Hand-over after my visit to a culture-media filler

They need a clear, square, single-use bottle with a screw cap, to store, sample and ship 250 mL of sterile media, serum or buffer. They expect 500,000 a year.

**Fit**
- Rack pockets are 60 mm square with 5 mm corner radii. The freezer drawer clears 160 mm.
- The neck must be 38-430, so that their ported caps and adapters fit: right-hand thread, 37.2 mm major diameter, 4.23 mm pitch, and at least 24 mm free below the rim.
- The filling line hangs bottles by the neck on rails 36 mm apart and 4 mm thick. It wants 2 mm of flat ledge on each rail, even with the bottle pushed to one side.

**Use**
- The level is read through the wall every 25 mL. The 250 mL mark must be true to 5%.
- It must stand on a 10° slope, empty or full.
- The capping station closes at 2.4 N·m and can reach 2.9. After a day, a gloved hand must open it with 1.5 N·m or less, and have the cap off within 2.5 turns.
- It arrives sterilised by electron beam and is wiped with 70% ethanol. It is never autoclaved.
- It is stored upright from −80 to 50 °C, often frozen full.
- For air freight it must pass a leak test at 0.95 bar pressure difference.
- They validate every material that touches the medium, so the fewer the better.

**Mass and money**
- 60 g or less empty, cap included, because it flies and is then thrown away.
- €0.40 a set before bagging and sterilising, with no more than €100,000 for all tools.

**Design reasoning**

**What the brief comes down to**

Three cases settle most of the design.
- The cap must seal at −80 °C and under 0.95 bar, yet open with 1.5 N·m.
- The flat panels must survive 0.95 bar, a load that suits a round bottle far better.
- The tool budget and the 60 g limit pull against each other.

**1. Body: 58.6 mm across flats**

This leaves 0.7 mm a side in the 60 mm pocket. A body blown 0.5 mm oversize still goes in. The corners have a 7 mm radius, so they clear the pocket's 5 mm corners by 1.8 mm along the diagonal. With a 1.35 mm wall, the inside section is 55.9² − 0.858 × 5.65² = 3,097 mm². Each 25 mL therefore takes 8.07 mm of height, and the 250 mL mark stands 82.7 mm up, at the top of the straight body. The shoulder and neck above it leave roughly 75 mL, while 250 mL of water swells by about 23 mL as it freezes.

**2. Shoulder: 45°**

A flat shoulder would hold a puddle until the bottle is fully upside down. At 45° it drains once tipped past 135°. A 60° shoulder would drain sooner. At the corners, though, it would climb 21.2 × 1.73 = 36.7 mm instead of 21.2 mm. That makes the capped bottle 159.8 mm tall in a 160 mm drawer. At 45° it is 144.3 mm.

**3. Bottle material: polycarbonate**

The level must be read through the wall, and the wall must take electron beam and ethanol. Polycarbonate takes frozen knocks better than PET. At rough prices of €4 against €1.50 a kilogram, 41 cm³ of it costs about €0.20 against €0.08, and that difference is over a quarter of the €0.40. But PET turns brittle below about −40 °C, so a full bottle dropped at −80 °C could break into sharp pieces. The bottle is therefore polycarbonate, and the costing must carry the difference.

**4. Blown from a tube, not from a preform**

- *Stretch-blown from an injected preform:* in PET, a 0.9 mm body would save 0.6 mm over about 255 cm², or 20 g of the 60 g that a 1.5 mm wall takes, and would be tougher. It needs a preform tool besides the blow mould and the cap tool, and I judge that this breaks the €100,000. Against the polycarbonate bottle, though, 40 g of PET at €0.06 would replace 49 g at €0.20, or about €70,000 a year.
- *Blown from a tube:* one two-part mould makes the bottle, with a mean wall of 1.35 mm in the body and 1.5 mm in the neck. This needs a polycarbonate grade with enough melt strength to hang as a tube.

I take the tube and pay for it in mass. If the customer ranks mass or resin cost above tooling, this is the decision to reopen, provided that stretched PET survives a drop at −80 °C.

**5. Mould parted at opposite corners**

All four panels then lie at 45° to the pull and draw freely without draft. The seam also falls where the rack pocket has most room. The scale is ten ticks sunk 0.3 mm into one panel, 12 mm long at each 50 mL and 7 mm between. Their flanks slope 50°, just past the 45° pull, so they release too.

The base recess is about 40 mm across and only 1.5 mm deep, so two halves can let it go without a base insert. The heel radius of 6.5 mm leaves flat footing out to 22.8 mm from the centre.

**6. The seal: no liner, two contacts**

A foam liner or an O-ring adds a third wetted material and another piece to buy and fit. A bare rim on a flat seat needs neither, but it opens as soon as the cap turns back. So the cap carries two seals of its own.

- *A sprung ring* hangs 4.5 mm from the roof, 0.8 mm thick at the root and 0.4 mm at the tip. Its bead is 32.0 mm across in a 31.6 mm mouth, a squeeze of 0.2 mm a side. The bead stays in the bore while the cap rises 3.4 − 0.6 = 2.8 mm, two thirds of a turn.
- *A flat seat* then lands on the rim. This is also the stop. The skirt ends 1.2 mm above the collar, so the collar takes none of the closing force.

Cold works on the two in opposite ways. Cooled by 100 °C, the ring shrinks away from the bore by at least 16 × 0.00004 × 100 = 0.06 mm, perhaps twice that. The skirt, over the 17 mm from thread to seat, pulls 0.07 mm tighter on the rim.

**7. Mouth cut, not blown**

Blowing shapes the outside against the mould and leaves the inside free. A bead with 0.2 mm of squeeze can't seal on that. The rim is faced and the mouth bored to 31.6 mm, 4 mm deep, with a 30° lead-in for the bead. The neck stretches least, so it stays thick enough to cut: its 1.5 mm leaves 0.2 mm a side to bore, where the body's 1.35 mm would leave 0.05 mm. The lip keeps 1.3 mm of wall.

**8. Thread and closing force**

The neck has 1.5 turns. The cap's thread starts half a turn lower, so it lets go after two turns plus 30° for the tapered ends. The lead angle is about 2°, against a friction angle of 11° at a coefficient of 0.2, so the cap stays put.

I estimate 0.77 N·m for the bead's rubbing. At 2.9 N·m the rim then carries (2,900 − 770) / 7.7 mm ≈ 280 N. On 84 mm² of rim that is 3.3 MPa. Half the friction would roughly double it, still low for either plastic: polypropylene, the weaker, yields at about 30 MPa.

**9. Cap: medical polypropylene**

It must spring, survive electron beam and touch the medium, so it is a radiation-stable grade. The leak test adds 784 mm² × 0.095 MPa = 74 N of lift. The skirt is thinnest, 1.4 mm, under the flutes at the top of the thread: 354 N / 172 mm² = 2.1 MPa. Sixty ribs give a wet glove its grip.

**10. Collar for the rails**

The collar is 43 mm across on a 34.7 mm neck. With the neck pushed against one rail, 2.25 mm of flat ledge still rests on the other. A 4 mm rail clears the shoulder by about 1.5 mm.

**Making**
- Bottle: blow in two halves, trim, face the rim, bore the mouth, draw off the chips, rinse with ionised air.
- Cap: injection mould, gated in the middle of the roof. A centre pin draws first and gives the ring room to spring its bead free. The core then unscrews while the flutes hold the cap.
- Bought parts: none.

**Assembly**
1. Let the caps shrink to size.
2. Stand the rinsed bottle upright.
3. Lower the cap. Its plain bore takes the lip before the threads meet.
4. Screw it to 2.4 N·m.
5. Leak-test samples, bag and irradiate.

**Check against the brief**

| Target | Verdict |
|---|---|
| Pocket 60 mm, drawer 160 mm | Met as drawn: 58.6 and 144.3 mm. How far the panels bulge when frozen full is to be tested |
| 38-430 neck, 24 mm free | Met: 37.2 mm, 4.23 mm pitch, 26.9 mm to the collar |
| Rail ledge 2 mm | Met as drawn: 2.25 mm at worst. Whether the collar fills out solid in blowing is to be tested |
| 250 mL mark within 5% | To be tested. Right as drawn; 0.5 mm on the flats and 0.2 mm on the wall together shift it about 3% |
| Stands on 10° | Met: tips at about 18° empty, 24° full |
| Off within 2.5 turns | Met: 2.1 |
| Opens at 1.5 N·m after a day | Closed at 2.4, to be tested. Estimate 1.3 once the plastic has relaxed; straight after closing, nearer 2.1, or 2.5 if the station reached 2.9. That would relax to 2.5 × 1.3 / 2.1 = 1.55, a narrow miss. Can the filler limit the station to 2.7, for about 1.45? That is too near 1.5 to rest on an estimate, so caps closed at 2.7 must be tested too. |
| Electron beam, ethanol | Materials chosen for both; to be tested |
| −80 to 50 °C | To be tested, with a drop of the full polycarbonate bottle at −80 °C |
| Leak test, 0.95 bar | To be tested; see below |
| Few wetted materials | Met: two |
| 60 g | Met as drawn: 58 g. Bottle 41 cm³ × 1.2 = 49 g, cap 9 g. A 1.5 mm body wall would add 255 × 0.015 × 1.2 = 4.6 g and miss by 3 g. Another 0.05 mm of wall would use up the rest, so the first bottles must be weighed |
| €0.40 a set, €100,000 of tools | Not costed. Served by one blow mould, no preform tool and no liner, but not by polycarbonate, which takes about €0.20 of the €0.40. At 500,000 a year, one mould and one cap tool have 63 s a set, running round the clock. Cycle times and quotes for both are needed before release |

**Weak spots**
- *Corners under the leak test.* A slice taken as a sharp-cornered frame gives 0.095 × 57.25² / 12 = 25.9 N·mm per mm, or 85 MPa, above polycarbonate's yield of about 60. Rounded corners, the closed ends and bulging panels relieve it to an estimated 40 MPa. It is a test load, not a working pressure. Should the corners come out a fifth thinner, at 1.08 mm, they would see 62 MPa and be at yield again. I therefore reject bottles with corners under 1.2 mm, where they see about 50 MPa.
- *Frozen knocks.* The body is unstretched and has a pinch weld across its base, where a drop when frozen is likeliest to split it. Polycarbonate is chosen to bear this, but the drop test at −80 °C must land on the weld too. It must also land on the cap, as polypropylene turns brittle near 0 °C. If the cap cracks, it needs a tougher grade.
- *Thread overlap* is 0.8 mm a side, and 0.6 mm with the cap pushed off centre. Even there, 354 N on 1.5 × 114 × 0.6 = 103 mm² is only 3.4 MPa, but the skirt could spread and jump the thread. Caps must be driven to 2.9 N·m and then leak-tested at 0.95 bar to find out, and a thicker skirt is the remedy.
- *Boring makes chips* in a sterile product, so the rinse must be proven.

design.py (build123d, millimetres) builds the pieces and their assembly, and ends with product, the parts list, where each made piece names the folder of its shop programs. Its other words: bodies: what moves as one, the first standing still; joints: a tree, each at 0 in the pose drawn; holds_by: the pair that keeps a setting, or hand, or load; stops: copies that meet at the end of a range; order: each copy with the way it comes from, and how far; show: about six seconds of the product at work; comes_out: pulls right out; yearly: how many are made in a year; spec: the ratings, loads, sizes and flows of such a product; lead: screwed in along its way; fills: oil, gas, sand, potting or vacuum in a vessel, not drawn.

FILE: design.py
"""Square polycarbonate media bottle, 250 mL, with a linerless screw cap."""
from math import copysign, pi, radians, tan

from build123d import *


HEIGHT = 144.3

# Body
FLATS, CORNER_R = 58.6, 7
BLEND_R = 6.5  # heel, and the arch between panel and shoulder
SHOULDER_Z, SHOULDER_R = 106, 2  # where the 45 degree shoulder meets the neck
WALL, NECK_WALL = 1.35, 1.5  # the neck stretches least, and its mouth is bored
RECESS_D, RECESS_H, RECESS_R = 40, 1.5, 5  # base recess, shallow enough to leave two mould halves

# Graduation on the left panel: a tick for each 25 mL of the room inside
TICKS, TICK_ML = 10, 25
PANEL_Z = 42  # half way up the straight part of the body, where its inside has this section
SECTION = (FLATS - 2 * WALL) ** 2 - (4 - pi) * (CORNER_R - WALL) ** 2
TICK_LENGTHS, TICK_W, TICK_DEPTH, TICK_FLANK = (12, 7), 1, 0.3, 50

NECK_D = 34.7
COLLAR_D, COLLAR_Z, COLLAR_H, COLLAR_R = 43, 112.3, 1.8, 0.6
RIM_Z = 141
LIP_D, LIP_H, LIP_BREAK = 34.2, 4, 0.15  # pouring lip
WAIST_D, WAIST_DOWN, WAIST_FOOT = 33.4, 6, 11  # under the rim
MOUTH_D, MOUTH_LEAD, LEAD_ANGLE, RUN_OUT_ANGLE = 31.6, 0.6, 30, 20

# Thread: 38-430, right-hand buttress, raised on the full wall of neck and cap
PITCH, THREAD_D = 4.23, 37.2
CAP_THREAD_D, CAP_CREST_D = 37.6, 35.6
CREST_W, BEARING_ANGLE, BACK_ANGLE = 0.8, 10, 33
NECK_TURNS, NOSE_ANGLE, FLANK_PLAY = 1.5, 15, 0.05
CAP_TURNS, CAP_LEADS = 2.75, 0.5  # it starts below the neck's and runs into the plain bore, so its core unscrews
THREAD_Z, THREAD_START = 121, 45  # the neck's thread ends on the mould's parting

# Cap, from its lower edge
CAP_D, CAP_H, CAP_DRAFT = 41.7, 29, 1
DOME_R, EDGE_R = 110, 1.5
BAND_H, BAND_STEP = 10, 0.15
RIBS, FLUTE_R, FLUTE_DEPTHS = 60, 0.8, (0.2, 0.55)  # shallow over the thread, deeper where the wall is thick
ROOF, LEAD_IN, INSIDE_R, CORE_DRAFT = 2, 0.5, 0.3, 0.6
BORE_D, STEP_Z, STEP_H = 35.1, 13.3, 0.9  # plain bore that takes the lip before the threads meet
CAP_Z = HEIGHT - CAP_H
SEAT_Z = RIM_Z - CAP_Z

# Seals: a springy ring whose bead presses in the mouth, and the rim on the cap's seat, which the skirt draws tighter in the cold
RING_H, RING_ROOT, RING_TIP, BEAD_DOWN = 4.5, 0.8, 0.4, 3.4
SQUEEZE, ROOT_PLAY, TIP_PLAY = 0.2, 0.05, 0.25  # bead, root and tip against the mouth, a side
RING_R = MOUTH_D / 2 - ROOT_PLAY


def make_thread(root, tip, turns):
    """A thread from radius root to tip, with tapered ends; the tip of its bearing flank starts on +x at z = 0."""
    way = copysign(1, tip - root)  # the neck's bears downward, the cap's upward
    foot = root - way * NECK_WALL / 3
    bearing, back = ((tip - foot) * tan(radians(angle)) for angle in (BEARING_ANGLE, BACK_ANGLE))
    with BuildPart() as thread:
        with BuildLine() as path:
            Helix(PITCH, turns * PITCH, root)
        with BuildSketch(Plane.XZ):
            Polygon((foot, -bearing), (tip, 0), (tip, way * CREST_W), (foot, way * CREST_W + back), align=None)
        sweep(path=path.line, is_frenet=True)
        ends = thread.faces().sort_by(SortBy.AREA)[:2].sort_by(Axis.Z)
        for end, angle in zip(ends, (-NOSE_ANGLE, 360 * turns + NOSE_ANGLE)):
            point = Vector(foot, 0, way * CREST_W / 2 + PITCH * angle / 360).rotate(Axis.Z, angle)
            loft([end, Vertex(*point)])
    return thread.part


def make_form(inset=0):
    """Body and neck as one solid on z = 0; inset by the wall, it is the room inside, open at the top."""
    slope, top = SHOULDER_Z + NECK_D / 2, RIM_Z + 2 * inset  # r + z is the same all along the shoulder
    neck, waist, lip = (d / 2 - (NECK_WALL - WALL if inset else 0) for d in (NECK_D, WAIST_D, LIP_D))
    with BuildPart() as form:
        with BuildSketch():
            RectangleRounded(FLATS - 2 * inset, FLATS - 2 * inset, CORNER_R - inset)
        extrude(amount=top)
        # Base, shoulder, neck, pouring lip and base recess
        with BuildSketch(Plane.XZ) as profile:
            with BuildLine():
                Polyline((RECESS_D / 2, 0), (FLATS, 0), (FLATS, slope - FLATS), (neck, slope - neck),
                         (neck, RIM_Z - WAIST_FOOT), (waist, RIM_Z - WAIST_DOWN), (lip, RIM_Z - LIP_H),
                         (lip, top), (-inset, top), (-inset, RECESS_H))
                TangentArc((-inset, RECESS_H), (RECESS_D / 2, 0), tangent=(1, 0))
            make_face()
            fillet(profile.vertices().sort_by_distance((RECESS_D / 2, 0))[0], RECESS_R)
            fillet(profile.vertices().sort_by_distance((neck, SHOULDER_Z))[0], SHOULDER_R)
            if inset:
                offset(amount=-inset, kind=Kind.INTERSECTION)
        revolve(axis=Axis.Z, mode=Mode.INTERSECT)
        # Arches and heel
        shoulder = form.faces().filter_by(GeomType.CONE).sort_by(SortBy.AREA)[-1]
        arches = shoulder.edges().filter_by(lambda e: e.bounding_box().max.Z < SHOULDER_Z - 2 * SHOULDER_R)
        heel = form.faces().sort_by(Axis.Z)[0].outer_wire().edges()
        fillet(arches + heel, BLEND_R - inset)
    return form.part


def mouth(radius):
    """The mouth's outline (r, z) from the rim: lead-in, sealing bore, and a cone that runs out to radius."""
    bore, foot = MOUTH_D / 2, RIM_Z - LIP_H
    return [(bore + MOUTH_LEAD * tan(radians(LEAD_ANGLE)), RIM_Z), (bore, RIM_Z - MOUTH_LEAD), (bore, foot),
            (radius, foot - (bore - radius) / tan(radians(RUN_OUT_ANGLE)))]


def make_bottle(hollow=True):
    """The bottle; left solid, it is the room in the blow mould."""
    room = make_form(WALL)
    held = room.split(Plane.XY.offset(PANEL_Z), Keep.BOTTOM).volume
    with BuildPart() as bottle:
        add(make_form())
        if hollow:
            # Rim's outer edge, the room inside and the mouth
            chamfer(bottle.edges().group_by(Axis.Z)[-1], LIP_BREAK)
            add(room, mode=Mode.SUBTRACT)
            with BuildSketch(Plane.XZ):
                Polygon(*mouth(0), (0, RIM_Z), align=None)
            revolve(axis=Axis.Z, mode=Mode.SUBTRACT)
        add(Pos(0, 0, THREAD_Z) * Rot(0, 0, THREAD_START) * make_thread(NECK_D / 2, THREAD_D / 2, NECK_TURNS))
        # Collar, rounded at its edge and its root
        with BuildSketch(Plane.XZ) as collar:
            with Locations((NECK_D / 2, COLLAR_Z + COLLAR_H / 2)):
                Rectangle((COLLAR_D - NECK_D) / 2, COLLAR_H, align=(Align.MIN, Align.CENTER))
                Rectangle(NECK_WALL / 2, 2 * COLLAR_H, align=(Align.MAX, Align.CENTER))
            fillet(collar.vertices().sort_by(Axis.Y)[2:-2], COLLAR_R)
        revolve(axis=Axis.Z)
        # Ticks, long at each 50 mL, with flanks that leave the mould
        with BuildSketch(Plane.YZ.offset(-FLATS / 2)):
            for k in range(1, TICKS + 1):
                with Locations((0, PANEL_Z + (1000 * k * TICK_ML - held) / SECTION)):
                    Rectangle(TICK_LENGTHS[k % 2], TICK_W)
        extrude(amount=TICK_DEPTH, taper=TICK_FLANK, mode=Mode.SUBTRACT)
    return bottle.part


def crest(z):
    """The radius over the cap's ribs at height z."""
    return CAP_D / 2 - BAND_STEP - z * tan(radians(CAP_DRAFT))


def make_cap():
    """The cap, with its lower edge on z = 0."""
    thread, bore, lean = CAP_THREAD_D / 2, BORE_D / 2, tan(radians(CORE_DRAFT))
    seat_corner, ring_corner = (bore - (SEAT_Z - STEP_Z - STEP_H) * lean, SEAT_Z), (RING_R - RING_ROOT, SEAT_Z)
    over_bead, bead = (RING_R, SEAT_Z + RING_H - 2 * BEAD_DOWN), (MOUTH_D / 2 + SQUEEZE, SEAT_Z - BEAD_DOWN)
    tip = Vector(MOUTH_D / 2 - TIP_PLAY, SEAT_Z - RING_H)
    with BuildPart() as cap:
        with BuildSketch(Plane.XZ) as section:
            # Skirt with its plain band, under a domed top
            Polygon((0, 0), (CAP_D / 2, 0), (crest(BAND_H) + BAND_STEP, BAND_H), (crest(BAND_H), BAND_H),
                    (crest(CAP_H), CAP_H), (0, CAP_H), align=None)
            with Locations((0, CAP_H - DOME_R)):
                Circle(DOME_R, mode=Mode.INTERSECT)
            fillet(section.vertices().sort_by_distance((CAP_D / 2, CAP_H))[0], EDGE_R)
            # Lead-in, thread's bore, plain bore, seat for the rim, sealing ring with its bead, and roof
            with BuildLine():
                Polyline((0, CAP_H - ROOF), (0, 0), (thread + LEAD_IN, 0), (thread, LEAD_IN), (thread, STEP_Z),
                         (bore, STEP_Z + STEP_H), seat_corner, (RING_R, SEAT_Z), over_bead)
                ThreePointArc(over_bead, bead, tip)
                Polyline(tip, tip - (RING_TIP, 0), ring_corner)
                TangentArc((0, CAP_H - ROOF), ring_corner, tangent=(1, 0))
            make_face(mode=Mode.SUBTRACT)
            fillet([section.vertices().sort_by_distance(p)[0] for p in (seat_corner, (RING_R, SEAT_Z))], INSIDE_R)
            fillet(section.vertices().sort_by_distance(ring_corner)[0], ROOF / 2)
        revolve(axis=Axis.Z)
        # Thread, with its bearing flank under the neck's
        flank = THREAD_Z - CAP_Z - (THREAD_D - CAP_CREST_D) / 2 * tan(radians(BEARING_ANGLE)) - FLANK_PLAY
        start = Pos(0, 0, flank - CAP_LEADS * PITCH) * Rot(0, 0, THREAD_START - 360 * CAP_LEADS)
        add(start * make_thread(thread, CAP_CREST_D / 2, CAP_TURNS))
        # Flutes, which leave the grip ribs between them
        with BuildPart(mode=Mode.PRIVATE) as flute:
            for z, depth in zip((BAND_H, CAP_H), FLUTE_DEPTHS):
                with BuildSketch(Plane.XY.offset(z)):
                    with Locations((crest(z) - depth + FLUTE_R, 0)):
                        Circle(FLUTE_R)
            loft()
        with PolarLocations(0, RIBS, start_angle=180 / RIBS):
            add(flute.part, mode=Mode.SUBTRACT)
    return cap.part


if __name__ == "__main__":
    assembly = Compound(children=[
        Location((0, 0, 0)) * make_bottle(),  # Bottle-1
        Location((0, 0, CAP_Z)) * make_cap(),  # Cap-1
    ])

FREE = round(360 * (NECK_TURNS + CAP_LEADS)) + 2 * NOSE_ANGLE  # degrees until the thread lets go
LIFT = 20  # straight up from there, clear of the lip
SEAL = ["Cap-1", "Bottle-1"]
ON_CAP = {"grip": "Cap-1", "at": [crest(2 * BAND_H), 0, CAP_Z + 2 * BAND_H], "hold": "Bottle-1", "source": "worked"}
ON_BODY = {"grip": "Bottle-1", "at": [FLATS / 2, 0, PANEL_Z], "by": ["weight"], "source": "worked"}

product = {
    "name": "Square polycarbonate media bottle, 250 mL",
    "yearly": 500000,
    "pieces": {
        "Bottle": {"folder": "bottle", "material": "PC", "finish": "clear"},
        "Cap": {"folder": "cap", "material": "PP medical", "finish": "white plastic"},
    },
    "bodies": {"bottle": ["Bottle-1"], "cap": ["Cap-1"]},
    "joints": [{"name": "unscrew", "type": "screw", "on": "bottle", "moves": "cap", "at": [0, 0, THREAD_Z], "axis": [0, 0, 1],
                "pitch": PITCH, "range": [0, FREE], "comes_out": True, "holds_by": SEAL}],
    "stops": [{"joint": "unscrew", "at": 0, "between": SEAL}],
    "order": [{"put": ["Bottle-1"]}, {"put": ["Cap-1"], "from": [0, 0, 1], "travel": CAP_H, "lead": PITCH, "at": [0, 0, THREAD_Z]}],
    "show": [{"move": {"unscrew": FREE}, "seconds": 3}, {"move": {"unscrew": 0}, "seconds": 3}],
    # It is sold empty; full is its load in use
    "fills": [{"in": "Bottle-1", "of": "water", "litres": TICKS * TICK_ML / 1000}],
    "spec": {
        "size": [FLATS, FLATS, HEIGHT],
        "mates": [["Bottle-1", "38-430 neck"], ["Cap-1", "38-430 cap"]],
        "wetted": ["Bottle-1", "Cap-1"], "meets": ["water", "ethanol"], "range_c": [-80, 50],
        # The most that the cap is tightened; 0.95 bar is the leak test for air shipment, not a working pressure
        "loads": [{"joint": "unscrew", "newton_metres": 2.9}, {"in": "Bottle-1", "bar": 0.95}],
        "flows": [{"of": "water", "bar": 0.95, "in": [0, 0, PANEL_Z], "out": [COLLAR_D / 2 - 2, 0, CAP_Z - 0.5], "open": {"unscrew": FREE}, "shut": {"unscrew": 0}}],
        "acts": [
            {"act": "lift", "mate": "bench", **ON_BODY, "curve": [[0, 0], [1, 0.57], [100, 0.57]]},
            # The rim leaves its seat at once; the bead rubs in the mouth for two thirds of a turn
            {"act": "screw cap open", "joint": "unscrew", **ON_CAP, "from": 0, "to": FREE, "by": [SEAL],
             "curve": [[0, 0], [3, 1300], [15, 770], [230, 770], [300, 10], [FREE, 10]]},
            # Off its thread the cap moves straight: mm against N
            {"act": "take cap off", "mate": "38-430 neck", **ON_CAP, "by": ["weight"], "curve": [[0, 0], [1, 0.09], [LIFT, 0.09]]},
            # Held by two flats and tipped about the line between the fingers: degrees against N mm
            {"act": "pour", "mate": "receiving vessel", **ON_BODY, "axis": [1, 0, 0], "curve": [[0, 0], [70, -21], [90, -12], [120, -7]]},
            {"act": "set cap on", "mate": "38-430 neck", **ON_CAP, "by": ["weight"], "curve": [[LIFT, -0.09], [1, -0.09], [0, 0]]},
            {"act": "screw cap close", "joint": "unscrew", **ON_CAP, "from": FREE, "to": 0, "by": [SEAL],
             "curve": [[FREE, 10], [300, 10], [230, 770], [15, 770], [0, 2400]]},
        ],
    },
}
